Hand-over note after the visit, twenty units a year expected.

The customer is a small firm that equips test tanks for university labs, each tank built to order. They need an underwater electric thruster that can aim its thrust, so that students can study steering with one propeller.

What it must do:
- Give 115 N at 900 rpm. Reverse too, and steer in reverse.
- Aim the thrust 15° either way, up-down and left-right, both at once, at 30° a second under full thrust. Hold the angle with steering power off, and find straight ahead again after switch-on.
- They record force ripple, so aiming may add no more than 1% swing to the propeller's speed.
- Run from 24 V, 450 W. The control cabinet stands beside the tank, 5 m of cable away. It must be told of a leak or a hot motor.

Where it works: up to 3 m deep, IP68, fresh water that is sometimes salted. About 300 running hours between overhauls.

Size: at most 320 mm long without the cables. Everything that turns must stay inside a 300 mm circle round the thruster's axis, at every angle. One person lifts it in and out, so 5 kg at most with its mounting.

Mounting: above the water, the tank brackets hold a 30 mm round tube, 600 mm long, which we supply. The thruster's axis hangs 285 mm below it. The thruster must also come off its mounting and go onto their test frames, which use four M5 screws on a 40 mm square.

Service: their technician wants to try the wiring before the housing is closed, and to change propeller and shaft seals without opening the electronics.

Price: they can sell it if it costs us no more than €4,000 to build. No money for tooling.

The designer's answer:

**Aiming 115 N inside a 300 mm circle**

The circle and the 900 rpm set the propeller. With 15° on both axes the shaft leans by 21°, since cos 15° × cos 15° = 0.933. At 200 mm diameter the thrust coefficient is 115 / (1000 × 15² × 0.2⁴) = 0.32, which a pitch of 190 mm should reach at standstill. At 160 mm and the same coefficient, thrust falls to 47 N. The blade tips run 114 mm ahead of the tilt centre, so in a corner they reach 100 × 0.933 + 114 × 0.36 = 134 mm from the axis. A 240 mm propeller would reach 153 mm and leave the circle.

Vanes behind a fixed propeller would be simpler, but in reverse they stand in the inflow and hardly steer. Tilting motor and propeller together needs no joint in the shaft. But a 54 mm motor ahead of the pivot pushes the tips out to 154 mm, and its power cable must flex at a seal. So the motor stays still in a sealed drum, and only the shaft tilts, in a hollow ball at the drum's front.

One universal joint in that ball would make the propeller's speed swing by 1/cos 21°, or ±7%. I use a bought double joint with needle bearings, its crosses 11 mm either side of the ball's centre. They then bend by 10.4° and 10.7°, and only the difference remains: (0.187² − 0.181²) / 2, about 0.1%. As it bends, the joint pushes its rear hub back by 0.4 mm. The hub therefore slides on a square on the input shaft, with 1 mm of room. That also lets the whole nose draw out forward.

**The ball**

The ball is 38 mm across, turned in one with the bearing carrier from 316, because it is polished and wet. Its neck is the weak section: 21 mm outside, 17 mm inside. With one steering rod pushing and the other pulling at their peak of 230 N, 30 mm off the axis, it bends at 1.73 × 6900 / 519 = 23 MPa, and 316 yields at about 200. A greased bronze seat takes thrust toward the drum. A PTFE seat in the lock ring takes reverse thrust and the push of both steering rods: 115 + 2 × 230 N on 169 mm² is 3.4 MPa, and about twice that if the tilt runs onto its stop. Plain PTFE creeps under such pressure, so the growth of the ball's end play must be worked out before release, or a filled grade used. Between them a PTFE ring under an O-ring seals the ball. A rubber boot would be cheaper, but one tear floods the drum.

A small key in the ball runs in a slot of the bronze seat and stops the carrier from rolling, so the steering links only push and pull. At 22° the collar meets the lock ring's nose, unless a rod reaches its own stop first.

The shaft runs in two 6900 bearings, 20 mm apart. Thrust toward the drum passes through a snap ring in a groove 0.25 mm deep: 115 N on 7.7 mm² is 15 MPa. At 3 m the water presses with 0.03 MPa, against the usual limit of 0.05, so two ordinary lip seals with grease between them do, and no face seal is needed. They run on the 316 shaft itself, ground but not hardened.

**Three motors in one drum**

I estimate 3.2 N m at the propeller, or 300 W at 900 rpm. The 140 rpm/V motor gives 0.068 N m per ampere, so driving directly it would need 47 A against its 30 A peak. A spur stage of 17 to 55 teeth brings that to 16.8 A with losses, at 2910 rpm. That is only 1% under the motor's rated 17 A, so if the propeller's measured torque exceeds my estimate, a stronger motor must go in. The gears are case-hardened 16MnCr5 and run in grease. The milled aluminium gear case carries the motor, and leads its heat into the front plate and the water.

Each steering axis has a NEMA 14 stepper with a Tr8 × 2 screw, which pushes a 6 mm rod through the front plate. The stepper keeps 70% of its 0.18 N m up to 960 rpm, where the rod moves 32 mm/s. The screw passes on 42%, and the rod gets about 160 N. Below 50% a screw holds itself, so there is no brake.

Set behind the motor, the steppers would add 72 mm and bring the length to 353 mm. So all three motors stand side by side, 120° apart. Both axes use the same brass slider, which puts the rods 120° apart as well. The price is that the controller must mix some pitch into the yaw rod, whose lever is 26 mm instead of 30. In the corners, bushes and seals leave about 120 N, which gives 3.6 N m in pitch and 3.1 in yaw. I estimate 1.3 N m for bending the joint and 1.1 for the ball's friction.

Steering both axes at once sets the steppers' winding. One axis alone at 30° a second moves its rod 16 mm/s, but on one diagonal pitch and yaw add up in the yaw rod. It then needs (26 + 15) × 0.52 = 21 mm/s near the middle and, as its link slants, about 27 in the corner, where the screw turns at 810 rpm. A 1 A winding keeps the 70% only to 480 rpm, which would hold each axis to about 22° a second, and 18 in the corner. The 2 A winding has half the turns, so the same torque takes half the voltage at any speed, and the 70% lasts to 960 rpm.

A magnet on each slider flips a Hall latch as its rod passes the middle, so each axis finds straight ahead by itself.

**Hull and mounting**

Front plate, drum and rear cap are turned from 6061 and anodised. They hold about 0.4 litre of metal, so stainless would add 2 kg and break the 5 kg limit. The drum's wall is 5 mm, and thicker at the ends for M4 threads. The cap stands on posts, so everything can be wired and tried before the drum slides over both O-rings. A zinc anode protects the aluminium in salted water.

At twenty a year with no tooling, the metal pieces are turned, milled or hobbed from stock, or cut from tube and sheet. The propeller is printed in PA12, where a cast one needs a pattern. Its blade root, 42 mm wide and 8 thick, carries about 1100 N mm on 205 mm³, or 5 MPa. Dry PA12 breaks at about 45, but its fatigue strength in water has still to be found. A stainless drive dog takes the torque, so the plastic needs no keyway.

A milled saddle carries the four M5 threads. Above it stands a 30 × 2 stainless strut, clamped to the aluminium cross tube. Thrust twists that tube with 115 N × 0.285 m = 33 N m. The clamp's friction gives about 2 × 0.15 × 7.4 kN × 15 mm = 33 N m, which is no margin, so an M6 screw passes through the tube. The tank's brackets must hold the same twist, which we have yet to ask the customer.

**Cables**

Four cables leave through glands in the cap, and none crosses a moving joint. At 2910 rpm the motor itself takes 20.8 V, which leaves 3.2 V. Over 5 m, 2.5 mm² cores lose 1.2 V of that and 1.5 mm² would lose 2. The drivers stay on shore, where they are cheap and dry. A small board collects the Hall signals, the winding's thermistor and the leak probe.

**Building and servicing it**

The front plate gets its bushes and seals first. Then come the nose with its lock ring, the collar, the gears and motor, the board, the actuator unit and the links. The cap is wired and the drives are tried, then the drum and the saddle go on. A vacuum drawn through the vent plug's hole tests the seals. Propeller and strut come last. For new lip seals, propeller, pin and dog come off and the seals lie open at the nose.

**Check against the brief**

- Thrust of 115 N at 900 rpm, and reverse: to be tested. The voltage left for winding and driver is only 2 V. At 16.8 A that allows them 0.12 ohm together, to be checked against their data sheets. Steering in reverse: to be tested too, since the shaft tilts just the same but its jet then meets the drum.
- 15° both ways, both axes: met, but narrowly. In the corners the shaft leans 21° against the stop's 22°, and the pitch rod has 0.4 mm of travel left, so its slider must be clamped in place more closely than that.
- 30° a second under full thrust, both axes at once: to be tested. In its worst corner the yaw rod needs about 27 mm/s and the pitch rod about 20, and both are rated for 32. Whichever way the 2.4 N m of joint and ball points, it asks at most 2.4 / 0.026 = 92 N of a rod, against 120. The yaw margin is 0.7 N m on estimated friction, and must also cover uneven inflow.
- Holding without power: to be tested, since 42% is not far below 50% and the propeller shakes the screws. Straight ahead after switch-on: to be tested from the ends of travel, where each latch must still sense its magnet. Between passes the angle is only counted in steps.
- Speed swing from aiming: met, about 0.1%.
- 24 V, 450 W: the motor takes 403 W, which leaves 47 W for the steppers and sensors; to be tested. At full force the screws take at most 160 × 0.027 / 0.42 = 10 W in yaw and 160 × 0.020 / 0.42 = 8 W in pitch, so the losses in windings, cables and drivers must stay under 29 W.
- Leak and heat warning: met, by a probe at the bottom of the drum and the winding's thermistor, each with its own core to shore.
- IP68 at 3 m: to be tested.
- 300 hours: to be tested. The soft shaft under the lip seals is the weak spot, and wears sooner in dirty water. If it grooves, it needs a hard-chromed track.
- Length: met, 281 mm from gland to shaft end. Circle: met, 271 mm at the hard stop.
- Mass: met, 4 kg estimated.
- Tank tube, 285 mm drop and M5 square: met.
- Wiring tried open, and seals changed with the drum shut: met.
- €4,000: not costed, so it stays open until every piece is priced. The printed propeller, stock steppers, bought joint and shore electronics serve it.

The joint's hubs run only 0.5 mm from the carrier's neck and from the gear's, so those bores must be true.

design.py (build123d, millimetres) builds the pieces and their assembly, and ends with product, the parts list, where each made piece names the folder of its shop programs. Its other words: bodies: what moves as one, the first standing still; joins: how the copies of a body hold; joints: a tree, each at 0 in the pose drawn; after: joints that move first; holds_by: the pair that keeps a setting, or hand, or load; stops: copies that meet at the end of a range; loops: pins that close a linkage; couples: gears, screws, belts and cables; cables: drawn only; order: each copy with the way it comes from, and how far; show: about six seconds of the product at work; stands: false if it is held, hung or bolted down; mounted: what a wall, door or bench holds; in_place: wound, tied or threaded where it sits; yearly: how many are made in a year; spec: the ratings, loads, sizes and flows of such a product; turn: leaves its place by turning; drives: what moves each axis; tools: tool points with their payload; unit: two parts of one bought reducer or screw. Part 1 of 3:

FILE: design.py
"""Single-propeller vectoring thruster, on its tank-test strut.

A motor fixed in the sealed drum drives the propeller through a spur stage and a double universal joint centred in a
ball. Two lead-screw actuators push rods through the front plate and tilt the ball, with the shaft, in pitch and yaw.
Pieces on the drum's axis are drawn with z forward from the front plate's face, x to the right and y up.
"""
import math

from build123d import *


# Shop sizes
PITCHES = {3: 0.5, 4: 0.7, 5: 0.8, 6: 1.0, 8: 1.25}
CLEAR = {3: 3.4, 4: 4.5, 5: 5.5, 6: 6.6}
SINK = 2.24  # head of an ISO 10642 screw, in diameters
play = 0.05  # running and slip fits, off the shaft
print_play = 0.3  # a side, in printed pockets
tight = 0.05  # press fit of a plastic sleeve
pin_grip = 0.02  # a pressed dowel's hole is reamed so much under
snug = 0.04  # grip of a plug, a spring pin or a bought bush
lip, seal_grip = 0.4, 0.2  # how far the lip of a seal is pressed back, and its rim is oversize

# Housing
axis_height = 100
drum_d, housing_l, rim_t = 120, 100, 4
drum_l = housing_l - rim_t
mouth_d, mouth_l, drum_bore, cap_d = 104, 16, 110, 102  # the drum slides on last, over the rear cap and its O-ring
plate_t, cap_t = 14, 10
cap_sink = 1  # the cap lies inside the drum's end, so that the saddle's apron seats on the drum alone
cap_z = cap_sink - housing_l
cord, cord_depth, cord_groove_w, cord_land = 3, 2.3, 4, 3  # O-rings 99 x 3 and 97 x 3
rim_screw_r, rim_thread_l = 56, 9.5
cover_angles = [135 + 45 * k for k in range(7)]
apron_angles = [67.5, 90, 112.5]
jack_angles = [79, 259]  # two M4 screws run in here push the drum off its O-rings

# Saddle, strut and clamp
deck_w, deck_top, deck_t = 62, 66, 5
apron_t, apron_low, rear_apron_w = 4, 44, 52
apron_notch_w, apron_notch_top = 36, 49.5  # round a gland and a screw of the rear cap
cradle_w, cradle_gap, apron_gap = 50, 8, 0.1  # the deck gives over its free ends as the screws draw the aprons in
foot_w, foot_t, foot_holes, foot_boss_d, foot_boss_h, foot_floor, foot_drain_d = 50, 3, 40, 38, 3, 1.5, 24
tube_d, tube_wall, strut_l = 30, 2, 255
tube_edge = 0.4  # both ends are chamfered, inside and outside
cross_l = 600
cross_height, cross_offset = 285, 42
clamp_w, clamp_reach, clamp_bolt_x = 22, 33, 26
hinge_x, hinge_r, hinge_pin_d, hinge_pin_l, hinge_w, hinge_slot = -21, 5, 5, 20, 8, 7.3
clamp_gap, clamp_ring_t, clamp_ear_t = 1, 6, 8
torque_hole_d, torque_sink = 6.2, 1  # an M6 screw through the cross tube takes the thrust's 33 N m

# Ball and carrier, measured forward from the ball's centre
ball_z, ball_r, ball_back, ball_edge, ball_mouth_d = 18, 19, -11.5, 1, 28.2  # its rounded edge would reach the seal only at 40 degrees
socket_r = ball_r + 0.03
boss_d, boss_h, boss_bore, shim_t = 44, 7, 38, 0.5  # the shim is picked so that the ball has 0.1 of end play
gland_d, small_cord, boss_groove_z, boss_groove_w = 41.7, 1.5, 2.5, 2.1  # O-ring 41.5 x 1.5
seal_groove, sliding_w = (2, 5), 2.75  # the sliding ring has side play between the two seats
sliding_r = ball_r - 0.03  # its bore grips the ball, and still lies on it at the front end of that play
sliding_lead_l, sliding_lead_angle, sliding_round = 0.8, 20, 1  # lead-in for its O-ring, to ISO 3601-2
seat_bore, seat_lift, front_land = 22, 0.3, (6.5, 9.8)
roll_angle, roll_latitude = 202, 28  # a swivel key in the ball runs in a slot of the seat and takes all torque on the carrier
roll_key_d, tongue_w, roll_key_foot, roll_key_shoulder, roll_key_top = 4.5, 3, 16, 18.8, 21.2  # from the ball's centre
seat_dowel_r, seat_dowel_l = 16, 8
lock_d, lock_bore, lock_front, lock_round, lock_flange_d, lock_flange_t = 47, 35.4, 10.7, 2, 61, 3
lock_screw_r, lock_screws, lock_notch_r = 27, 6, 5.5
stop_angle = 22  # the collar's back face meets the lock ring's nose, whichever way it tilts, before a link's ball joint runs out of swing
neck_d, neck_bore, neck_fillet = 21, 17, 1.3
joint_room = [(26, -8.5), (19, 9.5), (19, 14), (neck_bore, 15.5)]  # diameter and place: the universal joint's middle swings in it by half the tilt
shoulder_d, shoulder_s, seat_s, seat_d = 30, 18, 20, 28
nose_d, nose_s = 26.4, 73  # it ends inside the propeller's hub
collar_d, collar_back, collar_front = 40, 17, 41
collar_groove = (38.8, 27, 29)
dog_angle, dog_d, dog_depth, dog_screw_l = 210, 2.5, 1.6, 6  # a dog point keys the collar to the carrier
ring_d, ring_t, ring_flats, ring_pitch = 38, 5, 36, 1

# Propeller shaft, measured forward from the ball's centre
bearing_bore, bearing_d, bearing_w, race_d = 10, 22, 6, 13.8  # 6900
outer_race_bore = 19
rear_bearing_s, front_bearing_s, seal_s, seal_w = 33, 53, 61, 6
clip_s, clip_t, clip_groove_w, shaft_groove_d, bore_groove_d = front_bearing_s + bearing_w, 1, 1.1, 9.5, 22.7  # snap rings SW 10 and SB 22, which have no lugs to foul each other
shaft_ring_w, bore_ring_w = 1.3, 1.75
joint_d, joint_l, joint_span, joint_bore, joint_bore_l, joint_block, needle_cup_d = 16, 62, 22, 8, 11, 8, 6  # DIN 808 DW
cross_s, joint_half = joint_span / 2, joint_l / 2  # its crosses lie equally far from the ball's centre, so each takes half the tilt and the propeller turns evenly
joint_pin_s, stub_s = joint_half - 5, joint_half - joint_bore_l + 0.5
shaft_collar_d, shaft_d, pin_d, pin_hole_d = 13, bearing_bore, 3, 3.02
drive_pin_s, drive_d, drive_flats, drive_l, shaft_end_s = 79, 24, 18, 8, 139  # the drive dog takes the torque, and the nut's pull

# Propeller
hub_back, hub_waist, hub_front = 60, 91, 132
hub_back_d, hub_d, hub_front_d = 36, 60, 42
skirt_bore, skirt_s, recess_d, recess_s = 29, 75, 29, 126  # depths
washer_d, washer_t = 24, 2
blades, blade_turn, blade_pitch, blade_s, blade_rake, blade_edge = 4, 2, 190, 105, 5, 1.2
blade_rows = [(19, 31, 9.6), (32, 42, 8), (48, 51, 6.3), (63, 55, 5), (77, 57, 3.8), (87, 56, 3), (93, 52, 2.5), (97, 43, 2.1), (99.2, 28, 1.9), (100, 13, 1.8)]  # radius, chord, thickness

# Rods and links
tilt = 15
rod_r, pitch_angle, yaw_angle = 30, 90, 330
rod_angles = [pitch_angle, yaw_angle]
link_l, link_t, eye_d = 35, 5, 15
pitch_link_w, link_slot_w, link_slot = 11, 4, (9, 19.5)
eye_ring_d, eye_ball_d, eye_ring_w = 12, 8, 3  # spherical plain bearing GE 4 C
eye_bore = eye_ring_d - 0.03  # the press fit keeps the link on its bearing
spacer_foot_d, spacer_top_d, spacer_bore, spacer_seat_r, spacer_foot_h = 9, 6, 4.1, 19.3, 4
rod_d, rod_l, rod_setback, stud_l, rod_thread_l = 6, 77, 6, 6, 8
ball_joint_d, ball_joint_l, stud_ball_d, stud_neck_d, stud_hexagon_h = 9, 12, 6, 2.8, 2.5
rod_seal_d, rod_seal_w, wiper_w, rod_hole_d = 12, 4, 3, 6.5
rod_bush_d, rod_bush_l = 8, 5  # ISO 3547; each rod runs in two of them, 40 apart

# Actuators
screw_r, screw_lag, magnet_span = 31, 46, 21  # degrees round the drum: rod to screw, screw to magnet
screw_angles = [a - screw_lag for a in rod_angles]
slider_w, slider_t, slider_boss_d, slider_tail, slider_bore = 11, 9, 16, 24, 5.98
ear_r, ear_back, ear_screw_r, ear_thread_l, slit_w = 40, 8.5, 35.5, 4.5, 1.5
nut_d, nut_pitch, nut_flange_d, nut_flats, nut_flange_t, lead_d, lead = 12, 1, 15, 13, 2, 8, 2
post_d, post_flats, post_flats_l, post_thread_l, standoff_l, standoff_stud = 8, 7, 4, 11, 33, 7
magnet_d, magnet_l, sleeve_d, sleeve_l = 6, 6, 10, 2.8
inner_d, inner_t, inner_back, motor_room_d = 101, 5, -27, 54
stepper_w, stepper_l, stepper_holes, stepper_pilot = 35, 34, 26, 22  # NEMA 14
stepper_socket, stepper_socket_z = (1, 21), -6
stroke_ahead = 12.5
stroke_astern = standoff_l - slider_t - stroke_ahead
inner_z = -plate_t - standoff_l
stepper_z = inner_z - inner_t
slider_z = inner_z + stroke_astern
cap_post_l = stepper_z - cap_z - cap_t
board_angle = sum(screw_angles) / 2 - 180

# Propulsion drive
module, pinion_teeth, gear_teeth, backlash = 0.7, 17, 55, 0.06
centres = module * (pinion_teeth + gear_teeth) / 2
motor_angle = board_angle + 180
motor_d, motor_l, motor_base_l, motor_holes, motor_pilot_d, motor_shaft_d, motor_shaft_l = 50, 54, 10, 30, 16, 6, 16
gear_w, gear_boss, gear_boss_d, key_w, key_l, key_depth, keyway_to = 7, 1, 12.6, 3, 8, 1.8, 6.4  # DIN 6885
gear_bearing_bore, gear_bearing_d, gear_bearing_w, gear_race_d, gear_race_bore = 20, 32, 7, 23.8, 29  # 6804
gear_shoulder_d, gear_neck_bore, gear_fillet = 22.6, joint_d + 1, 1  # the gear's hollow neck runs in that bearing, round the universal joint's rear hub
joint_way_d = 19  # through the front plate
square_w, square_corner_d, square_lead_in, square_fillet, plunge_room = joint_bore - 0.1, 10, 1.5, 0.5, 1  # square DIN 79 8; the rear hub slides 0.4 back on it at full tilt
pinion_w, pinion_hub_d, pinion_hub_l, motor_flat = 8, 10, 6, 2.5
gear_room, mount_t = gear_w + 2 * gear_boss, 8
mount_h = gear_room + mount_t
mount_r, mount_half, mount_edge, case_w, case_wall, bearing_relief = 51, 34.5, 19, 41, 1.8, 0.5
mount_screws = [(x, side * y) for x, y in ((24.5, 29), (35.5, 28)) for side in (1, -1)]
mount_dowels = [(30, 24), (30, -24)]
mount_sink, dowel_l = 4.5, 12
filler_hole, filler_d, bypass_r, bypass_d, bypass_l = (-38.5, 0), 6, 19, 3, 14.5  # gear case and ball are one room, filled to this plug with 10 ml of NLGI 00 gear grease
breather, breather_d = (3, -17.5), 1.5  # high behind the gear, so that the vacuum test and the leak probe serve that room too
motor_z = -plate_t - mount_h
input_end_z = motor_z + mount_t - bearing_w
key_z = -plate_t - gear_room / 2

# Sensor board, posts and plugs, with x toward the board
board_t, board_lift = 1.6, 15
board_r, board_inner_r, board_span, board_waist_r, board_waist_span = 50.5, 38.8, 44, 41.3, 28
board_screw_r, board_screw_angle = 46.5, 33
board_z = -plate_t - board_lift
socket_ring_r, signal_sockets = 45.8, {9: -5, 6: 15, 2: -22}  # JST GH: poles, and degrees round the drum
sensor_r, sensor_angle = 40.7, (pitch_angle - yaw_angle) % 360 / 2 - magnet_span
signal_pitch, signal_socket_h, signal_plug_h = 1.25, 4.2, 7.3
lead_notch_r, lead_notch_w = 41, 16
post_places = [(32.5, 8.5), (-20.2, 39.6), (-0.8, -44.5)]
power_place, power_d, power_depth, power_lug, power_lug_t, power_plug_l = (-15.5, -37), 12, 9, 10, 3, 14
probe_r, probe_spread, probe_d, probe_t = 47.5, -72, 7, 4
feedback_gland, power_gland, vent_place, anode_place = (11, 0), (-15, -35), (-14, 14), (-28, -10)
vent_d, vent_pitch, gland_pitch, gland_thread_l, small_gland_d, large_gland_d = 10, 1, 1.5, 8, 12, 16  # glands M12 and M16 to EN 62444
anode_d, anode_t, anode_web, anode_thread_l = 24, 8, 5.5, 5.7
bonded_d, bonded_bore, bonded_t = 9, 4.6, 1  # its lip lies on the cap all round, wherever the screw stands in its hole

# Tether: the place and heading of each tie; each cable's diameter and place in the bundle, and how it hangs before and after the first tie
ties = [((80, -20, -198), (0.8, -0.1, -0.6)), ((173, -16, -280), (0.7, 0.3, -0.65)), ((243, 45, -355), (0.55, 0.6, -0.55))]
droop = {
    "motor": [((14, -44, -174), (0.9, 0.1, -0.42))],
    "pitch": [((10, 6, -160), (0.15, -0.92, -0.35)), ((42, -20.5, -181), (0.92, -0.03, -0.38))],
    "yaw": [((46, -35, -164), (0.68, 0.1, -0.73))],
    "feedback": [((32, -19, -155), (0.7, -0.25, -0.67))],
}
spread = {"motor": -10, "pitch": 6, "yaw": -2, "feedback": 2}
belly = ((127, -27, -236), (0.75, 0.05, -0.65))
bundle = {"motor": (8, -2.2, -3.2), "pitch": (6, -2.6, 3.9), "yaw": (6, 4.7, -1.6), "feedback": (4, 2.9, 3.5)}
tie_w, tie_t, tie_head_y, tether_tail = 3.6, 1.1, 6.5, 40

DOWN = (Align.CENTER, Align.CENTER, Align.MAX)
UP = (Align.CENTER, Align.CENTER, Align.MIN)
CORNER = (Align.MIN, Align.CENTER, Align.MIN)


def polar(r, angle):
    return r * math.cos(math.radians(angle)), r * math.sin(math.radians(angle))


def turn(point, angle):
    return polar(math.hypot(*point), math.degrees(math.atan2(point[1], point[0])) + angle)


def beside(point, r, angle):
    return tuple(a + b for a, b in zip(point, polar(r, angle)))


def on_ball(radius, s):
    return math.sqrt(radius**2 - s**2), s


def steps(start, *rows, edge=0.3, inside=False):
    """The (r, z) outline of a stepped shaft or bore; a row is (diameter, z of its end). Outer corners are chamfered."""
    out, sign = [], -1 if inside else 1
    for k, (d, end) in enumerate(rows):
        r = d / 2
        first = k == 0 or sign * (d - rows[k - 1][0]) > 2 * edge + 0.1
        last = k == len(rows) - 1 or sign * (d - rows[k + 1][0]) > 2 * edge + 0.1
        out += [(r - sign * edge, start), (r, start + edge)] if first else [(r, start)]
        out += [(r, end - edge), (r - sign * edge, end)] if last else [(r, end)]
        start = end
    return out


def half_section(outside, inside=None):
    """The sketch to revolve about Z. Both outlines rise in z; (r, z, radius) is reached along an arc."""
    inside = inside or [(0, outside[0][1]), (0, outside[-1][1])]
    with BuildSketch(Plane.XZ) as sketch:
        with BuildLine():
            for outline in (outside, inside, [inside[0], outside[0]], [inside[-1][:2], outside[-1][:2]]):
                for a, b in zip(outline, outline[1:]):
                    if len(b) == 3:
                        RadiusArc(a[:2], b[:2], b[2])
                    elif math.dist(a[:2], b) > 1e-6:
                        Line(a[:2], b)
        make_face()
    return sketch.sketch


def ring_section(outer_d, inner_d, z0, z1):
    return half_section([(outer_d / 2, z0), (outer_d / 2, z1)], [(inner_d / 2, z0), (inner_d / 2, z1)])


def bore(d, depth):
    Cylinder(d / 2, depth, align=DOWN, mode=Mode.SUBTRACT)


def tapped(m, depth):
    """A blind thread, drilled three pitches deeper."""
    bore(m, depth)
    bore(m - PITCHES[m], depth + 3 * PITCHES[m])


def countersunk(m, depth):
    bore(CLEAR[m], depth)
    Cone(m / 2, SINK * m / 2, (SINK - 1) * m / 2, align=DOWN, mode=Mode.SUBTRACT)


def from_below(points, z):
    return Locations(*[Location((x, y, z), (180, 0, 0)) for x, y in points])


def from_above(points, z):
    return Locations(*[(x, y, z) for x, y in points])


def across_flats(width, z0, z1, reach=30):
    """Cuts two flats, square to Y."""
    with Locations((0, (width + reach) / 2, z0), (0, -(width + reach) / 2, z0)):
        Box(2 * reach, reach, z1 - z0, align=UP, mode=Mode.SUBTRACT)


def radial(angle, r, z):
    """On the side of a round piece, with Z pointing outward."""
    return Rot(0, 0, angle) * Pos(r, 0, z) * Rot(0, 90, 0)


def stud(z):
    """Rows of an M4 stud with its relief, which ends against a shoulder at z."""
    return (4, z - 1.2), (3.1, z)


def gear_section(teeth):
    """Involute teeth at 20 degrees, the first on +X."""
    pitch_r = module * teeth / 2
    base_r, tip_r, root_r = pitch_r * math.cos(math.radians(20)), pitch_r + module, pitch_r - 1.25 * module
    involute = lambda r: math.degrees(math.tan(math.acos(min(base_r / r, 1))) - math.acos(min(base_r / r, 1)))
    half = lambda r: 90 / teeth - math.degrees(backlash / 2 / pitch_r) + involute(pitch_r) - involute(r)
    low_r = max(base_r, root_r)
    with BuildSketch() as sketch:
        with BuildLine():
            for k in range(teeth):
                middle = 360 * k / teeth
                for side in (-1, 1):
                    ThreePointArc(*[polar(r, middle + side * half(r)) for r in (low_r, (low_r + tip_r) / 2, tip_r)])
                    if low_r > root_r:
                        Line(*[polar(r, middle + side * half(r)) for r in (root_r, low_r)])
                CenterArc((0, 0), tip_r, middle - half(tip_r), 2 * half(tip_r))
                CenterArc((0, 0), root_r, middle + half(root_r), 360 / teeth - 2 * half(root_r))
        make_face()
    return sketch.sketch


# Hole patterns that two pieces share
cover_holes = [polar(rim_screw_r, a) for a in cover_angles]
apron_holes = [polar(rim_screw_r, a) for a in apron_angles]
rim_holes = cover_holes + apron_holes
jack_holes = [polar(rim_screw_r, a) for a in jack_angles]
lock_holes = [polar(lock_screw_r, 360 * k / lock_screws) for k in range(lock_screws)]
rod_holes = [polar(rod_r, a) for a in rod_angles]
post_holes = [turn(p, board_angle) for p in post_places]
foot_screws = [(x * foot_holes / 2, y * foot_holes / 2) for x in (1, -1) for y in (1, -1)]
motor_screws = [(centres + x, y) for x, y in (polar(motor_holes / 2, 45 + 90 * k) for k in range(4))]
stepper_screws = [turn((screw_r + x * stepper_holes / 2, y * stepper_holes / 2), a) for a in screw_angles for x in (1, -1) for y in (1, -1)]
small_glands = [*(turn((screw_r + stepper_socket[0], stepper_socket[1]), a) for a in screw_angles), turn(feedback_gland, board_angle)]
large_gland, vent_hole, anode_hole = (turn(p, board_angle) for p in (power_gland, vent_place, anode_place))
board_holes = [polar(board_screw_r, side * board_screw_angle) for side in (1, -1)]
board_threads = [turn(p, board_angle) for p in board_holes]
bypass_hole, seat_dowel_hole = polar(bypass_r, roll_angle), polar(seat_dowel_r, roll_angle + 180)
power_screw = (power_place[0] + power_lug, power_place[1])

# ---------------------------------------------------------------- Housing
plate_outside = steps(-plate_t, (mouth_d - play, -rim_t), (drum_d, 0), (boss_d - play, boss_h), edge=0.5)
plate_seat_z = gear_bearing_w - plate_t
plate_seat = [*steps(-plate_t, (gear_bearing_d, plate_seat_z), edge=0.4, inside=True)[:2], (gear_bearing_d / 2, plate_seat_z), (gear_race_bore / 2, plate_seat_z), (gear_race_bore / 2, plate_seat_z + bearing_relief)]
plate_inside = plate_seat + steps(plate_seat_z + bearing_relief, (joint_way_d, 0), (boss_bore, boss_h), edge=0.4, inside=True)
plate_groove = (mouth_d - 2 * cord_depth, -rim_t - cord_land - cord_groove_w, -rim_t - cord_land)
boss_groove = (gland_d, boss_groove_z, boss_groove_z + boss_groove_w)
seal_bore_l = wiper_w + rod_seal_w
lock_thread_l, plate_thread_l, board_thread_l = 6.5, 8.5, 9


def make_front_plate():
    with BuildPart() as plate:
        revolve(half_section(plate_outside, plate_inside), Axis.Z)
        revolve(ring_section(mouth_d, *plate_groove), Axis.Z, mode=Mode.SUBTRACT)
        revolve(ring_section(boss_d, *boss_groove), Axis.Z, mode=Mode.SUBTRACT)
        with from_above(rim_holes, 0):
            bore(CLEAR[4], rim_t)
        with from_above(jack_holes, 0):
            bore(4, rim_t)
        with from_above(lock_holes, 0):
            tapped(3, lock_thread_l)
        with from_above(rod_holes, 0):
            bore(rod_seal_d, seal_bore_l)
            bore(rod_bush_d, seal_bore_l + rod_bush_l)
            bore(rod_hole_d, plate_t)
            Cone(rod_seal_d / 2, rod_seal_d / 2 + 0.4, 0.4, align=DOWN, mode=Mode.SUBTRACT)
        # Grease filler and the seat's dowel
        for point, d, depth in ((filler_hole, filler_d, plate_t), (seat_dowel_hole, pin_d - pin_grip, seat_dowel_l / 2)):
            with from_above([point], 0):
                bore(d, depth)
        # Grease way past the bearing, into the seat's slot
        with from_below([bypass_hole], -plate_t):
            bore(bypass_d, bypass_l)
        # Blind from the dry side
        with from_below(post_holes + [turn(p, motor_angle) for p in mount_screws], -plate_t):
            tapped(4, plate_thread_l)
        with from_below(board_threads, -plate_t):
            tapped(3, board_thread_l)
        with from_below([turn(p, motor_angle) for p in mount_dowels], -plate_t):
            bore(pin_d - pin_grip, dowel_l / 2)
    return plate.part


lead_in, lead_in_l, relief_ramp = 0.8, 2.2, 11
drum_outside = steps(0, (drum_d, drum_l), edge=0.4)
drum_inside = [(cap_d / 2 + 0.4, 0), (cap_d / 2, 0.4), (cap_d / 2, cap_t), (drum_bore / 2, cap_t + relief_ramp), (drum_bore / 2, drum_l - mouth_l - relief_ramp),
               (mouth_d / 2, drum_l - mouth_l), (mouth_d / 2, drum_l - lead_in_l), (mouth_d / 2 + lead_in, drum_l)]


def make_drum():
    with BuildPart() as drum:
        revolve(half_section(drum_outside, drum_inside), Axis.Z)
        with from_above(rim_holes, drum_l):
            tapped(4, rim_thread_l)
        with from_below(apron_holes, 0):
            tapped(4, rim_thread_l)
    return drum.part


cap_outside = steps(0, (cap_d - play, cap_t), edge=0.5)
cap_groove = (cap_d - 2 * cord_depth, cord_land, cord_land + cord_groove_w)


def make_rear_cap():
    """It stands on three posts, so that the thruster is wired and tried with the drum off."""
    with BuildPart() as cap:
        revolve(half_section(cap_outside), Axis.Z)
        revolve(ring_section(cap_d, *cap_groove), Axis.Z, mode=Mode.SUBTRACT)
        for points, d in ((post_holes, CLEAR[4]), (small_glands, small_gland_d), ([large_gland], large_gland_d), ([vent_hole], vent_d)):
            with from_below(points, 0):
                bore(d, cap_t)
        with from_below([anode_hole], 0):
            tapped(4, anode_thread_l)
    return cap.part


deck_l = housing_l + apron_gap + 2 * apron_t
cradle_l = housing_l - 2 * cradle_gap
cradle_low = math.sqrt((drum_d / 2) ** 2 - (cradle_w / 2) ** 2)


def make_saddle():
    """Upright, about the middle of the drum's axis."""
    with BuildPart() as saddle:
        with Locations((0, 0, deck_top)):
            Box(deck_w, deck_l, deck_t, align=DOWN)
            Box(cradle_w, cradle_l, deck_top - cradle_low, align=DOWN)
        Cylinder(drum_d / 2, cradle_l, rotation=(90, 0, 0), mode=Mode.SUBTRACT)
        for side, width in ((-1, deck_w), (1, rear_apron_w)):
            with Locations((0, side * (deck_l - apron_t) / 2, deck_top)):
                Box(width, apron_t, deck_top - apron_low, align=DOWN)
            with Locations(*[Location((x, side * deck_l / 2, z), (-side * 90, 0, 0)) for x, z in apron_holes]):
                bore(CLEAR[4], apron_t)
        with Locations((0, (deck_l - apron_t) / 2, apron_notch_top)):
            Box(apron_notch_w, apron_t, apron_notch_top - apron_low, align=DOWN, mode=Mode.SUBTRACT)
        with from_above(foot_screws, deck_top):
            bore(5, deck_top - cradle_low)
    return saddle.part


# ---------------------------------------------------------------- Strut
foot_corner, foot_slope = 2, 2.5


def make_foot():
    with BuildPart() as foot:
        with BuildSketch():
            RectangleRounded(foot_w, foot_w, foot_corner)
        extrude(amount=foot_t)
        with Locations((0, 0, foot_t)):
            Cylinder(foot_boss_d / 2, foot_boss_h, align=UP)
        chamfer(foot.edges().group_by(Axis.Z)[-1], foot_slope)
        with Locations((0, 0, foot_t + foot_boss_h)):
            bore(tube_d + 0.2, foot_t + foot_boss_h - foot_floor)
            bore(foot_drain_d, foot_t + foot_boss_h)
        with from_above(foot_screws, foot_t):
            bore(CLEAR[5], foot_t)
    return foot.part


def tube_outlines(length):
    return steps(0, (tube_d, length), edge=tube_edge), steps(0, (tube_d - 2 * tube_wall, length), edge=tube_edge, inside=True)


def make_tube(length):
    with BuildPart() as tube:
        revolve(half_section(*tube_outlines(length)), Axis.Z)
    return tube.part


def make_strut():
    return make_tube(strut_l)


def make_cross_tube():
    with BuildPart() as tube:
        add(make_tube(cross_l))
        with Locations((0, 0, cross_l / 2)):
            Cylinder(torque_hole_d / 2, 2 * tube_d, rotation=(90, 0, 0), mode=Mode.SUBTRACT)
    return tube.part


clamp_half, clamp_ring_r = cross_offset / 2 - clamp_gap, tube_d / 2 + clamp_ring_t
hinge_step, hinge_top = cross_offset / 2 - hinge_r - 0.5, cross_offset / 2 + hinge_r
clamp_planes = [Plane.XY, Plane((0, 0, 0), x_dir=(0, -1, 0), z_dir=(0, 0, -1))]


def make_clamp_body():
    """Two cradles back to back, square to each other, each with a hinge lug and a thread."""
    with BuildPart() as body:
        for plane in clamp_planes:
            with Locations(plane * Pos(hinge_x - hinge_r, 0, 0)):
                Box(clamp_reach - hinge_x + hinge_r, clamp_w, hinge_step, align=CORNER)
                Box(hinge_r - hinge_x, hinge_w, clamp_half, align=CORNER)
                Box(2 * hinge_r, hinge_w, hinge_top, align=CORNER)
            with Locations(plane):
                Box(clamp_reach, clamp_w, clamp_half, align=CORNER)
            with Locations(plane * Pos(0, 0, cross_offset / 2) * Rot(90, 0, 0)):
                Cylinder(tube_d / 2, clamp_w, mode=Mode.SUBTRACT)
            with Locations(plane * Pos(hinge_x, 0, cross_offset / 2) * Rot(90, 0, 0)):
                Cylinder(hinge_pin_d / 2 + 0.1, clamp_w, mode=Mode.SUBTRACT)
            with Locations(plane * Pos(clamp_bolt_x, 0, clamp_half)):
                bore(6, clamp_half)
        Cylinder(6 / 2, cross_offset, mode=Mode.SUBTRACT)
    return body.part


def clamp_cap_section():
    ring_r = clamp_ring_r
    nx, ny = polar(1, math.degrees(math.acos((ring_r - hinge_r) / hinge_x)))
    with BuildSketch() as sketch:
        with BuildLine():
            Polyline((hinge_x, -hinge_r), (-tube_d / 2, -hinge_r), (-tube_d / 2, 0))
            ThreePointArc((-tube_d / 2, 0), (0, tube_d / 2), on_ball(tube_d / 2, clamp_gap))
            Polyline(on_ball(tube_d / 2, clamp_gap), (clamp_reach, clamp_gap), (clamp_reach, clamp_gap + clamp_ear_t), on_ball(ring_r, clamp_gap + clamp_ear_t))
            ThreePointArc(on_ball(ring_r, clamp_gap + clamp_ear_t), (0, ring_r), (ring_r * nx, ring_r * ny))
            Line((ring_r * nx, ring_r * ny), (hinge_x + hinge_r * nx, hinge_r * ny))
            ThreePointArc((hinge_x + hinge_r * nx, hinge_r * ny), (hinge_x - hinge_r, 0), (hinge_x, -hinge_r))
        make_face()
        fillet([v for v in sketch.vertices() if tube_d / 2 < v.X < ring_r], 3.2)
    return sketch.sketch


def make_strut_cap():
    with BuildPart() as cap:
        extrude(clamp_cap_section(), amount=clamp_w / 2, both=True)
        with Locations((0, hinge_slot, 0)):
            Box(clamp_reach, clamp_reach, hinge_w + 0.4, align=(Align.MAX, Align.MAX, Align.CENTER), mode=Mode.SUBTRACT)
        with from_above([(hinge_x, 0)], clamp_w / 2):
            bore(hinge_pin_d - pin_grip, clamp_w)
        with Locations(Location((clamp_bolt_x, clamp_gap + clamp_ear_t, 0), (-90, 0, 0))):
            bore(CLEAR[6], clamp_ear_t)
    return cap.part


torque_mouth_d = SINK * 6 + 2 * torque_sink


def make_tube_cap():
    with BuildPart() as cap:
        add(make_strut_cap())
        with Locations(Location((0, clamp_ring_r, 0), (-90, 0, 0))):
            bore(CLEAR[6], 2 * clamp_ring_t)
            Cone(6 / 2, torque_mouth_d / 2, (torque_mouth_d - 6) / 2, align=DOWN, mode=Mode.SUBTRACT)
    return cap.part


# ---------------------------------------------------------------- Ball joint of the carrier, about its centre
def on_nose(r):
    """The lock ring's nose is the cone that the collar's back face rolls on at the stop."""
    return r, (collar_back - r * math.sin(math.radians(stop_angle))) / math.cos(math.radians(stop_angle))


seat_outer_r, seat_cone = boss_d / 2 - play, lock_bore / 2 + front_land[1] - 0.1  # r + s on the cone ahead of the front seat
lock_tangent = lock_round * math.tan(math.radians(45 - stop_angle / 2))
lock_nose_r = (collar_back - lock_front * math.cos(math.radians(stop_angle))) / math.sin(math.radians(stop_angle))
lock_outside = [*steps(-ball_z, (lock_flange_d, lock_flange_t - ball_z)), (lock_d / 2, lock_flange_t - ball_z), (lock_d / 2, on_nose(lock_d / 2)[1] - lock_tangent),
                (*on_nose(lock_d / 2 - lock_tangent * math.cos(math.radians(stop_angle))), -lock_round), (lock_nose_r, lock_front)]
lock_inside = [(boss_d / 2 + 0.5, -ball_z), (boss_d / 2, 1.4 - ball_z), (boss_d / 2, seat_cone - boss_d / 2), (lock_bore / 2, seat_cone - lock_bore / 2), (lock_bore / 2, lock_front)]


def make_lock_ring():
    with BuildPart() as ring:
        revolve(half_section(lock_outside, lock_inside), Axis.Z)
        with from_above(lock_holes, lock_flange_t - ball_z):
            bore(CLEAR[3], lock_flange_t)
        with from_above(rod_holes, lock_flange_t - ball_z):
            bore(2 * lock_notch_r, lock_flange_t)
    return ring.part


shim_size = (boss_d - 0.5, boss_bore + 0.5, 0, shim_t)


def make_ball_shim():
    with BuildPart() as shim:
        revolve(ring_section(*shim_size), Axis.Z)
    return shim.part


seat_back, seat_shoulder, roll_slot_w, roll_slot_end = seat_lift - ball_z, boss_h + shim_t - ball_z, tongue_w + play, 0.8
seat_outside = steps(seat_back, (boss_bore - play, seat_shoulder), (2 * seat_outer_r, seal_groove[0]))
seat_lip = (seat_bore / 2, -on_ball(socket_r, seat_bore / 2)[0])
seat_inside = [(seat_bore / 2, seat_back), seat_lip, (socket_r, 0, -socket_r), (socket_r, seal_groove[0])]
seat_dowel_depth = seat_dowel_l / 2


def make_ball_seat():
    """It lies in the grease, behind the seal. The slot for the roll key is on +X."""
    with BuildPart() as seat:
        revolve(half_section(seat_outside, seat_inside), Axis.Z)
        with BuildSketch(Plane(radial(0, boss_d / 2, roll_slot_end - ball_z))):
            SlotOverall(2 * ball_z, roll_slot_w)
        extrude(amount=-boss_d / 2, mode=Mode.SUBTRACT)
        with from_below([(-seat_dowel_r, 0)], seat_back):
            bore(pin_hole_d, seat_dowel_depth)
    return seat.part


front_seat_outside = [(seat_outer_r, seal_groove[1]), (seat_outer_r, seat_cone - seat_outer_r), (seat_cone - front_land[1], front_land[1])]
front_seat_inside = [(socket_r - 0.3, seal_groove[1]), on_ball(socket_r, front_land[0]), (*on_ball(socket_r, front_land[1]), -socket_r)]


def make_front_seat():
    """It takes reverse thrust between 20 and 31 degrees ahead of the ball's equator, and wipes the ball before the seal."""
    with BuildPart() as seat:
        revolve(half_section(front_seat_outside, front_seat_inside), Axis.Z)
    return seat.part


sliding_front = seal_groove[0] + sliding_w
sliding_shoulder = sliding_front - sliding_lead_l
sliding_tangent = sliding_round * math.tan(math.radians(sliding_lead_angle / 2))
sliding_outside = [(gland_d / 2, seal_groove[0]), (gland_d / 2, sliding_shoulder - sliding_tangent),
                   (*beside((gland_d / 2, sliding_shoulder), sliding_tangent, 90 + sliding_lead_angle), -sliding_round),
                   (gland_d / 2 - sliding_lead_l * math.tan(math.radians(sliding_lead_angle)), sliding_front)]
sliding_inside = [on_ball(sliding_r, seal_groove[0]), (*on_ball(sliding_r, sliding_front), -sliding_r)]


def make_sliding_ring():
    """Its O-ring goes on from the front, over the lead-in, and the water presses it back onto the land behind."""
    with BuildPart() as ring:
        revolve(half_section(sliding_outside, sliding_inside), Axis.Z)
    return ring.part


edge_root = on_ball(ball_r - ball_edge, ball_back + ball_edge)
neck_root = on_ball(ball_r + neck_fillet, math.sqrt((ball_r + neck_fillet) ** 2 - (neck_d / 2 + neck_fillet) ** 2))
ball_start = tuple(v * ball_r / (ball_r - ball_edge) for v in edge_root)
ball_end = tuple(v * ball_r / (ball_r + neck_fillet) for v in neck_root)
ball_outline = [(edge_root[0], ball_back), (*ball_start, -ball_edge), (*ball_end, -ball_r), (neck_d / 2, neck_root[1], neck_fillet),
                (neck_d / 2, shoulder_s - neck_fillet), (neck_d / 2 + neck_fillet, shoulder_s, neck_fillet)]
carrier_tube = steps(shoulder_s, (shoulder_d, seat_s), (seat_d - play, collar_front - 2), (nose_d, collar_front), (seat_d, collar_front + ring_t), (nose_d, nose_s))
carrier_outside = ball_outline + carrier_tube
carrier_hollow = [(ball_mouth_d / 2, ball_back), *[(d / 2, s) for d, s in joint_room]]
carrier_bore = steps(joint_room[-1][1], (neck_bore, rear_bearing_s - 1), (outer_race_bore, rear_bearing_s), (bearing_d, nose_s), inside=True)[2:]
carrier_groove = (bore_groove_d, clip_s, clip_s + clip_groove_w)
ROLL = Rot(0, 0, roll_angle) * Rot(0, 90 + roll_latitude, 0)  # from the ball's centre out along the roll key


def make_carrier():
    with BuildPart() as carrier:
        revolve(half_section(carrier_outside, carrier_hollow + carrier_bore), Axis.Z)
        revolve(ring_section(bore_groove_d, bearing_bore, *carrier_groove[1:]), Axis.Z, mode=Mode.SUBTRACT)
        with Locations(radial(dog_angle, seat_d / 2, link_l)):
            bore(dog_d + play, dog_depth)
        with Locations(ROLL * Pos(0, 0, ball_r)):
            bore(roll_key_d, ball_r - roll_key_foot)
    return carrier.part


roll_key_outside = [*steps(roll_key_foot, (roll_key_d - 0.03, roll_key_top))[:2], ((roll_key_d - 0.03) / 2, roll_key_top)]


def tongue_section():
    with BuildSketch() as sketch:
        SlotOverall(roll_key_d - 0.1, tongue_w)
    return sketch.sketch


def make_roll_key():
    """Its tongue lies along X. The seat covers its shoulders, and so keeps it in the ball."""
    with BuildPart() as key:
        revolve(half_section(roll_key_outside), Axis.Z)
        split(bisect_by=Plane.XY.offset(roll_key_shoulder), keep=Keep.BOTTOM)
        extrude(Plane.XY.offset(roll_key_shoulder) * tongue_section(), amount=roll_key_top - roll_key_shoulder)
    return key.part


collar_outside = steps(collar_back, (collar_d, collar_front), edge=1)
collar_inside = steps(collar_back, (shoulder_d + 1, seat_s), (seat_d, collar_front), inside=True)


def make_collar():
    with BuildPart() as collar:
        revolve(half_section(collar_outside, collar_inside), Axis.Z)
        revolve(ring_section(collar_d, *collar_groove), Axis.Z, mode=Mode.SUBTRACT)
        with Locations(*[radial(a, collar_d / 2, link_l) for a in rod_angles]):
            bore(spacer_foot_d + 1, collar_d / 2 - spacer_seat_r)
        with Locations(*[radial(a, collar_d / 2, link_l) for a in (*rod_angles, dog_angle)]):
            bore(4, collar_d / 4)
    return collar.part


ring_outside = steps(0, (ring_d, ring_t), edge=0.8)
ring_inside = [(seat_d / 2, 0), (seat_d / 2, ring_t)]


def make_collar_nut():
    with BuildPart() as nut:
        revolve(half_section(ring_outside, ring_inside), Axis.Z)
        across_flats(ring_flats, 0, ring_t)
    return nut.part


spacer_top_r = rod_r - link_t / 2
link_spacer_outside = [*steps(spacer_seat_r, (spacer_foot_d, spacer_top_r))[:2], (spacer_foot_d / 2, spacer_seat_r + spacer_foot_h), (spacer_top_d / 2, spacer_top_r - 1), (spacer_top_d / 2, spacer_top_r)]
link_spacer_inside = steps(spacer_seat_r, (spacer_bore, spacer_top_r), edge=0.2, inside=True)


def make_link_spacer():
    """Z is measured from the carrier's axis."""
    with BuildPart() as spacer:
        revolve(half_section(link_spacer_outside, link_spacer_inside), Axis.Z)
    return spacer.part


# ---------------------------------------------------------------- Shafts and propeller
journal_end_s, shaft_thread_s = recess_s - 3, recess_s - 0.5
shaft_outside = steps(stub_s, (joint_bore - play, joint_half), (shaft_collar_d, rear_bearing_s), (shaft_d, journal_end_s), (6.4, shaft_thread_s), (8, shaft_end_s), edge=0.5)
shaft_groove = (shaft_groove_d, clip_s, clip_s + clip_groove_w)


def make_propeller_shaft():
    with BuildPart() as shaft:
        revolve(half_section(shaft_outside), Axis.Z)
        revolve(ring_section(shaft_collar_d, *shaft_groove), Axis.Z, mode=Mode.SUBTRACT)
        for s, d in ((joint_pin_s, pin_d), (drive_pin_s, pin_hole_d)):
            with Locations(radial(0, shaft_d, s)):
                bore(d, 2 * shaft_d)
    return shaft.part


drive_back, drive_front, drive_bore = drive_pin_s - drive_l / 2, drive_pin_s + drive_l / 2, shaft_d + 0.02
drive_outside = steps(drive_back, (drive_d, drive_front), edge=0.5)
drive_inside = steps(drive_back, (drive_bore, drive_front), inside=True)


def make_drive_dog():
    with BuildPart() as dog:
        revolve(half_section(drive_outside, drive_inside), Axis.Z)
        across_flats(drive_flats, drive_back, drive_front)
        with Locations(radial(0, drive_d / 2, drive_pin_s)):
            bore(pin_hole_d, drive_d)
    return dog.part


spacer_l = front_bearing_s - rear_bearing_s - bearing_w
inner_spacer = (shaft_collar_d, shaft_d + 0.1, 0, spacer_l)
outer_spacer = (bearing_d - 0.1, outer_race_bore, 0, spacer_l)


def make_ring(outer_d, inner_d, z0, z1, edge=0.2):
    with BuildPart() as ring:
        revolve(half_section(steps(z0, (outer_d, z1), edge=edge), steps(z0, (inner_d, z1), edge=edge, inside=True)), Axis.Z)
    return ring.part


def make_inner_spacer():
    return make_ring(*inner_spacer)


def make_outer_spacer():
    return make_ring(*outer_spacer)


def blade_section(r, chord, thick):
    """A lens with round edges, set at the angle that the pitch gives at this radius."""
    angle = math.degrees(math.atan(blade_pitch / (2 * math.pi * r)))
    s = blade_s + blade_rake * r / blade_rows[-1][0]
    x, y = (chord - blade_edge) / 2, blade_edge / 2
    with BuildSketch(Plane((0, r, s), x_dir=(polar(1, angle)[0], 0, -polar(1, angle)[1]), z_dir=(0, 1, 0))) as sketch:
        with BuildLine():
            for side in (1, -1):
                ThreePointArc((-side * x, side * y), (0, side * thick / 2), (side * x, side * y))
                ThreePointArc((side * x, side * y), (side * (x + 0.9 * y), 0), (side * x, -side * y))
        make_face()
    return sketch.sketch


hub_outside = [(hub_back_d / 2, hub_back), (hub_d / 2, hub_waist, -46), (hub_front_d / 2, hub_front - 2, -89), (hub_front_d / 2 - 2.7, hub_front, -3)]
hub_inside = steps(hub_back, (skirt_bore, skirt_s), (shaft_d + play, recess_s), (recess_d, hub_front), edge=0.8, inside=True)


def make_propeller():
    with BuildPart() as blade:
        loft([blade_section(*row) for row in blade_rows])
    with BuildPart() as propeller:
        revolve(half_section(hub_outside), Axis.Z)
        with PolarLocations(0, blades):
            add(blade.part)
        revolve(half_section(hub_inside), Axis.Z, mode=Mode.SUBTRACT)
        with BuildSketch(Plane.XY.offset(skirt_s)):  # pocket for the drive dog, which shuts its pin in
            Circle(drive_d / 2 + print_play)
            Rectangle(2 * drive_d, drive_flats + 2 * print_play, mode=Mode.INTERSECT)
        extrude(amount=drive_front - skirt_s, mode=Mode.SUBTRACT)
    return propeller.part


input_d, gear_seat_d = shaft_d - 0.01, shaft_d + 0.02  # the journal passes through the gear, and the seat is pressed into it
input_lead_in, keyway_w, keyway_end_z = 1, key_w + play, key_z + key_l / 2 + 1
gear_seat_z, input_collar_z, square_z = key_z - gear_room / 2, key_z + gear_w / 2, ball_z - joint_half - plunge_room
input_tip_z = square_z + joint_bore_l
input_outside = [(input_d / 2 - input_lead_in, input_end_z), (input_d / 2, input_end_z + input_lead_in), (input_d / 2, gear_seat_z),
                 (gear_seat_d / 2, gear_seat_z), (gear_seat_d / 2, input_collar_z), (shaft_collar_d / 2, input_collar_z), (shaft_collar_d / 2, square_z),
                 (square_corner_d / 2 + square_fillet, square_z), (square_corner_d / 2, square_z + square_fillet, square_fillet),
                 (square_corner_d / 2, input_tip_z - square_lead_in), (square_corner_d / 2 - square_lead_in, input_tip_z)]


def make_input_shaft():
    """It is pressed into the gear up to its collar. The joint's rear hub slides on its square, so the ball alone places the joint, and the nose draws out forward."""
    with BuildPart() as shaft:
        revolve(half_section(input_outside), Axis.Z)
        for plane in (Plane.XZ, Plane.YZ):
            with BuildSketch(plane):
                with Locations(*[(side * (square_w + shaft_d) / 2, input_tip_z) for side in (1, -1)]):
                    RectangleRounded(shaft_d, 2 * joint_bore_l, square_fillet)
            extrude(amount=shaft_d, both=True, mode=Mode.SUBTRACT)
        with BuildSketch(Plane(radial(0, shaft_d / 2 - key_depth, input_end_z))):
            SlotOverall(2 * (keyway_end_z - input_end_z), keyway_w)
        extrude(amount=shaft_d, mode=Mode.SUBTRACT)
    return shaft.part


gear_tip_d, pinion_tip_d = module * (gear_teeth + 2), module * (pinion_teeth + 2)
gear_bore, pinion_bore = shaft_d, motor_shaft_d + 0.03
gear_end = gear_room / 2 - play
gear_neck_end = gear_end + gear_bearing_w
gear_neck_outside = [(gear_shoulder_d / 2, gear_w / 2), (gear_shoulder_d / 2, gear_end), (gear_bearing_bore / 2, gear_end), *steps(gear_end, (gear_bearing_bore, gear_neck_end), edge=0.5)[2:]]
gear_neck_inside = [(gear_neck_bore / 2 - gear_fillet, gear_w / 2), (gear_neck_bore / 2, gear_w / 2 + gear_fillet, -gear_fillet),
                    *steps(gear_w / 2, (gear_neck_bore, gear_neck_end), edge=0.5, inside=True)[2:]]


def make_gear():
    with BuildPart() as gear:
        extrude(gear_section(gear_teeth), amount=gear_w / 2, both=True)
        Cylinder(gear_boss_d / 2, gear_end, align=DOWN)
        revolve(half_section(gear_neck_outside, gear_neck_inside), Axis.Z)
        Cylinder(gear_bore / 2, gear_room, mode=Mode.SUBTRACT)
        Box(keyway_to, key_w, gear_room, align=(Align.MIN, Align.CENTER, Align.CENTER), mode=Mode.SUBTRACT)
    return gear.part


def make_pinion():
    with BuildPart() as pinion:
        extrude(gear_section(pinion_teeth), amount=pinion_w)
        Cylinder(pinion_hub_d / 2, pinion_hub_l, align=DOWN)
        Cylinder(pinion_bore / 2, 2 * pinion_w, mode=Mode.SUBTRACT)
        with Locations(radial(0, pinion_hub_d / 2, -pinion_hub_l / 2)):
            bore(3, pinion_hub_d / 2)
    return pinion.part


def mount_section():
    with BuildSketch() as sketch:
        with Locations((mount_edge, 0)):
            Rectangle(mount_r, 2 * mount_half, align=(Align.MIN, Align.CENTER))
        Circle(mount_r, mode=Mode.INTERSECT)
        SlotCenterPoint((centres / 2, 0), (centres, 0), case_w + 2 * case_wall)
        fillet([v for v in sketch.vertices() if abs(v.Y) > mount_half - 1 or (abs(v.X - mount_edge) < 0.01)], 5)
    return sketch.sketch


def make_motor_mount():
    """The gear case, which the front plate shuts over a liquid gasket. z = 0 is the motor's face; the wings lead its heat to the plate."""
    with BuildPart() as mount:
        extrude(mount_section(), amount=mount_h)
        with BuildSketch(Plane.XY.offset(mount_t)):
            SlotCenterPoint((centres / 2, 0), (centres, 0), case_w)
        extrude(amount=gear_room, mode=Mode.SUBTRACT)
        with Locations((0, 0, mount_t)):
            bore(bearing_d, bearing_w)
            bore(outer_race_bore, bearing_w + bearing_relief)
            Cone(bearing_d / 2, bearing_d / 2 + 0.4, 0.4, align=DOWN, mode=Mode.SUBTRACT)
        with from_above([(centres, 0)], mount_t):
            bore(motor_pilot_d, mount_t)
        with from_above([breather], mount_t):
            bore(breather_d, mount_t)
        with from_above(motor_screws, mount_t):
            countersunk(4, mount_t)
        with from_below(mount_screws, 0):
            bore(CLEAR[4], mount_h)
            bore(8, mount_sink)
        with from_below(mount_dowels, 0):
            bore(pin_hole_d, mount_h)
    return mount.part

# ---------------------------------------------------------------- Actuators
power_slot_w, power_slot_l = power_d + 0.4, 5


def inner_plate_section():
    with BuildSketch() as sketch:
        Circle(inner_d / 2)
        with Locations((inner_back, 0)):
            Rectangle(inner_d, inner_d, align=(Align.MAX, Align.MIN), mode=Mode.SUBTRACT)
        with Locations((power_place[0] - power_slot_l, 0)):
            Rectangle(inner_d, inner_d, align=(Align.MAX, Align.MAX), mode=Mode.SUBTRACT)
        with Locations((-centres, 0)):
            Circle(motor_room_d / 2, mode=Mode.SUBTRACT)
        # The motor's socket slides into this slot, and the feedback lead lies in the notch
        SlotCenterPoint((power_place[0] - power_slot_l, power_place[1]), power_place, power_slot_w, mode=Mode.SUBTRACT)
        with PolarLocations(lead_notch_r, 1, signal_sockets[9]):
            RectangleRounded(inner_d / 2, lead_notch_w, 2, align=(Align.MIN, Align.CENTER), mode=Mode.SUBTRACT)
        fillet([v for v in sketch.vertices() if v.X < power_place[0] - 1 and abs(v.Y) > 1], 1)
    return sketch.sketch


def toward_board(points):
    return [turn(p, -board_angle) for p in points]


stepper_pilots = toward_board([polar(screw_r, a) for a in screw_angles])


def make_inner_plate():
    """The two rods centre it before the cap's posts are tightened."""
    with BuildPart() as plate:
        extrude(inner_plate_section(), amount=inner_t)
        for points, d in ((stepper_pilots, stepper_pilot + 0.2), (post_places, CLEAR[4]), (toward_board(rod_holes), rod_bush_d), ([power_screw], 3)):
            with from_above(points, inner_t):
                bore(d, inner_t)
        with from_above(toward_board(stepper_screws), inner_t):
            countersunk(3, inner_t)
    return plate.part


def post_outside(length, stud_length):
    return [(r, -z) for r, z in reversed(steps(-stud_length, *stud(0), (post_d, length)))]


def make_post(length, stud_length):
    with BuildPart() as post:
        revolve(half_section(post_outside(length, stud_length)), Axis.Z)
        with from_below([(0, 0)], -length):
            tapped(4, post_thread_l)
        across_flats(post_flats, -length, post_flats_l - length)
    return post.part


standoff_size, cap_post_size = (standoff_l, standoff_stud), (cap_post_l, standoff_stud + inner_t)


def make_standoff():
    return make_post(*standoff_size)


def make_cap_post():
    return make_post(*cap_post_size)


# The slider is drawn about the drum's axis, with its rod on +X
slider_rod, slider_nut = (rod_r, 0), polar(screw_r, -screw_lag)
magnet_angles = [-screw_lag - magnet_span, -screw_lag + magnet_span]
EAR_SCREW = Pos(ear_screw_r, slider_w / 2, slider_t / 2) * Rot(-90, 0, 0)


def slider_section():
    with BuildSketch() as sketch:
        with Locations((screw_r, slider_w / 2)):
            Rectangle(ear_r, slider_w / 2 + ear_back, align=(Align.MIN, Align.MAX))
        Circle(ear_r, mode=Mode.INTERSECT)
        SlotArc(Edge.make_circle(screw_r, start_angle=-screw_lag - slider_tail, end_angle=0), slider_w)
        with Locations(slider_nut):
            Circle(slider_boss_d / 2)
        fillet([v for v in sketch.vertices() if math.dist((v.X, v.Y), slider_nut) < slider_boss_d / 2 + 0.01 and abs(math.hypot(v.X, v.Y) - screw_r) < slider_w / 2 + 0.01], 4)
        fillet([v for v in sketch.vertices() if abs(v.Y + ear_back) < 0.01 and v.X < ear_r - 2], 2.1)
    return sketch.sketch


def make_slider():
    """It is clamped on its rod. The pitch slider has its magnet in one pocket, the yaw slider in the other."""
    with BuildPart() as slider:
        extrude(slider_section(), amount=slider_t)
        with from_above([slider_nut], slider_t):
            bore(nut_d, slider_t)
        with from_above([slider_rod], slider_t):
            bore(slider_bore, slider_t)
            Box(ear_r, slit_w, slider_t, align=(Align.MIN, Align.CENTER, Align.MAX), mode=Mode.SUBTRACT)
        with Locations(EAR_SCREW):
            countersunk(3, slider_w / 2)
            tapped(3, (slider_w + slit_w) / 2 + ear_thread_l)
        with Locations(*[radial(a, screw_r + slider_w / 2, slider_t / 2) for a in magnet_angles]):
            bore(magnet_d + 0.1, magnet_l)
    return slider.part


rod_outside = steps(0, (rod_d - play, rod_l), edge=0.4)


def make_push_rod():
    with BuildPart() as rod:
        revolve(half_section(rod_outside), Axis.Z)
        with from_above([(0, 0)], rod_l):
            tapped(4, rod_thread_l)
    return rod.part


pitch_stop = (sleeve_d, rod_d - play - tight, 0, sleeve_l)


def make_pitch_stop():
    return make_ring(*pitch_stop, edge=0.3)


# ---------------------------------------------------------------- Links, about the middle of the eye
head_r, shank_z = eye_d / 2, ball_joint_l - link_l


def link_outside(shank_d):
    neck_z = -on_ball(head_r, shank_d / 2)[0]
    return [*steps(shank_z - stud_l, *stud(shank_z), (shank_d, 0))[:-2], (shank_d / 2, neck_z), (head_r, 0, -head_r), (0, head_r, -head_r)]


def make_link(shank_d):
    with BuildPart() as link:
        revolve(half_section(link_outside(shank_d)), Axis.Z)
        across_flats(link_t, shank_z, head_r)
        Cylinder(eye_bore / 2, eye_d, rotation=(90, 0, 0), mode=Mode.SUBTRACT)
    return link.part


def make_pitch_link():
    with BuildPart() as link:
        add(make_link(pitch_link_w))
        with BuildSketch(Plane.XZ):
            with Locations((0, -sum(link_slot) / 2)):
                SlotOverall(link_slot[1] - link_slot[0], link_slot_w, rotation=90)
        extrude(amount=link_t, both=True, mode=Mode.SUBTRACT)
    return link.part


def make_yaw_link():
    return make_link(link_t)


# The sensor board's edges, each as its start, middle and end
board_corners = [(board_inner_r, -board_span), (board_r, -board_span), (board_r, board_span), (board_inner_r, board_span), (board_inner_r, board_waist_span + 3),
                 (board_waist_r, board_waist_span), (board_waist_r, -board_waist_span), (board_inner_r, -board_waist_span - 3)]
board_edges = [(polar(*a), polar(a[0], (a[1] + b[1]) / 2) if a[0] == b[0] else None, polar(*b)) for a, b in zip(board_corners, board_corners[1:] + board_corners[:1])]


def make_sensor_board():
    with BuildPart() as board:
        with BuildSketch():
            with BuildLine():
                for start, middle, end in board_edges:
                    ThreePointArc(start, middle, end) if middle else Line(start, end)
            make_face()
            with Locations(*board_holes):
                Circle(1.6, mode=Mode.SUBTRACT)
        extrude(amount=board_t)
    return board.part


# ---------------------------------------------------------------- Bought parts
def hexagon(flats, z0, z1, mode=Mode.ADD):
    extrude(Plane.XY.offset(z0) * Face(Wire.make_polygon([polar(flats / math.sqrt(3), 60 * k) for k in range(6)])), amount=z1 - z0, mode=mode)


def make_screw(m, length, head, key):
    """head: its (r, z) outline; key: the socket, across flats."""
    with BuildPart() as screw:
        revolve(half_section([(0.39 * m, -length), (m / 2, 0.12 * m - length), *head]), Axis.Z)
        hexagon(key, head[-1][1] - 0.42 * m, head[-1][1], Mode.SUBTRACT)
    return screw.part


def make_cap_screw(m, length):
    r = {3: 5.5, 4: 7, 6: 10}[m] / 2
    return make_screw(m, length, [(m / 2, 0), (r, 0), (r, 0.9 * m), (r - 0.09 * m, m)], {3: 2.5, 4: 3, 6: 5}[m])


def make_button_screw(m, length):
    return make_screw(m, length, [(m / 2, 0), (0.95 * m, 0), (0.95 * m, 0.08 * m), (0.39 * m, 0.55 * m, -m)], {4: 2.5, 5: 3}[m])


def make_sunk_screw(m, length):
    return make_screw(m, length, [(m / 2, (1 - SINK) * m / 2), (SINK * m / 2, 0)], {3: 2, 4: 2.5, 6: 4}[m])


def make_set_screw():
    return make_screw(3, 3, [(1.5, 0)], 1.5)


def make_dog_screw():
    with BuildPart() as screw:
        revolve(half_section(steps(-dog_screw_l, (dog_d, 2 - dog_screw_l), (4, 0))), Axis.Z)
        hexagon(2, -2.5, 0, Mode.SUBTRACT)
    return screw.part


def make_pin(d, length):
    with BuildPart() as pin:
        revolve(half_section(steps(0, (d, length), edge=d / 10)), Axis.Z)
    return pin.part


def make_spring_pin():
    with BuildPart() as pin:
        revolve(half_section(steps(0, (pin_d + snug, joint_d)), [(0.3 * pin_d, 0), (0.3 * pin_d, joint_d)]), Axis.Z, revolution_arc=345)
    return pin.part


def make_o_ring(inner_d, thick):
    with BuildPart() as ring:
        Torus((inner_d + thick) / 2, thick / 2)
    return ring.part


def make_lip_seal(outer_d, shaft, width):
    """Its open side, with the lip, faces +Z."""
    r, outer = shaft / 2, (outer_d + seal_grip) / 2
    wall = (outer - r) / 4
    with BuildPart() as seal:
        revolve(half_section([(outer - 0.3, 0), (outer, 0.3), (outer, width), (outer - wall, width), (outer - wall, width / 3), (r + 1.5 * wall, width / 3), (r + 1.2 * wall, 0.9 * width)],
                             [(r + 0.4, 0), (r + 0.4, 0.4 * width), (r - lip, 0.7 * width), (r + 0.1, 0.9 * width)]), Axis.Z)
    return seal.part


def make_circlip(outer_d, inner_d):
    with BuildPart() as clip:
        revolve(ring_section(outer_d, inner_d, 0, clip_t), Axis.Z, revolution_arc=325)
    return clip.part


def make_eye_ball():
    with BuildPart() as ball:
        end_r = on_ball(eye_ball_d / 2, link_t / 2)[0]
        revolve(half_section([(end_r, -link_t / 2), (end_r, link_t / 2, -eye_ball_d / 2)], [(2.01, -link_t / 2), (2.01, link_t / 2)]), Axis.Z)
    return ball.part


def make_eye_ring():
    with BuildPart() as ring:
        revolve(half_section(steps(-eye_ring_w / 2, (eye_ring_d, eye_ring_w / 2), edge=0.2)), Axis.Z)
        Sphere(eye_ball_d / 2 + 0.02, mode=Mode.SUBTRACT)
    return ring.part


def make_locknut():
    with BuildPart() as nut:
        hexagon(13, 0, 6.8)
        revolve(half_section(steps(0, (15, 6.8), edge=1)), Axis.Z, mode=Mode.INTERSECT)
        revolve(half_section([(6.1, 6.8), (6.1, 8.3), (5.2, 9.2)]), Axis.Z)
        Cylinder(4, 20, mode=Mode.SUBTRACT)
    return nut.part


def make_key():
    with BuildPart() as key:
        with BuildSketch():
            SlotOverall(key_l, key_w)
        extrude(amount=key_w)
    return key.part


def make_joint_fork(length):
    """Its needle cups lie along Y."""
    with BuildPart() as fork:
        revolve(half_section(steps(-joint_block / 2, (joint_d, length))), Axis.Z)
        with BuildSketch(Plane.XZ):
            Circle(joint_block / 2)
            Rectangle(joint_block, length, align=(Align.CENTER, Align.MIN))
            with Locations((0, joint_block - 0.5)):
                Rectangle(joint_d, length, align=(Align.CENTER, Align.MIN))
        extrude(amount=joint_d, both=True, mode=Mode.INTERSECT)
        Box(joint_d, joint_block + 0.1, 2 * joint_block - 1, mode=Mode.SUBTRACT)
        Cylinder(needle_cup_d / 2, joint_d, rotation=(90, 0, 0), mode=Mode.SUBTRACT)
    return fork.part


joint_hub_l = joint_half - cross_s


def make_front_joint_hub():
    with BuildPart() as hub:
        add(make_joint_fork(joint_hub_l))
        with Locations((0, 0, joint_hub_l)):
            bore(joint_bore, joint_bore_l)
        with Locations(radial(0, joint_d / 2, joint_pin_s - cross_s)):
            bore(pin_d, joint_d)
    return hub.part


def make_rear_joint_hub():
    with BuildPart() as hub:
        add(make_joint_fork(joint_hub_l))
        with Locations((0, 0, joint_hub_l)):
            Box(joint_bore, joint_bore, joint_bore_l, align=DOWN, mode=Mode.SUBTRACT)
        chamfer(hub.edges().filter_by(GeomType.LINE).group_by(Axis.Z)[-1], 0.5)
    return hub.part


def make_joint_middle():
    """Both forks lie in one plane, so that the second cross undoes the uneven turning of the first."""
    fork = make_joint_fork(joint_span - joint_block)
    with BuildPart() as middle:
        with Locations(Location((0, 0, -cross_s)), Location((0, 0, cross_s), (180, 0, 0))):
            add(fork)
    return middle.part
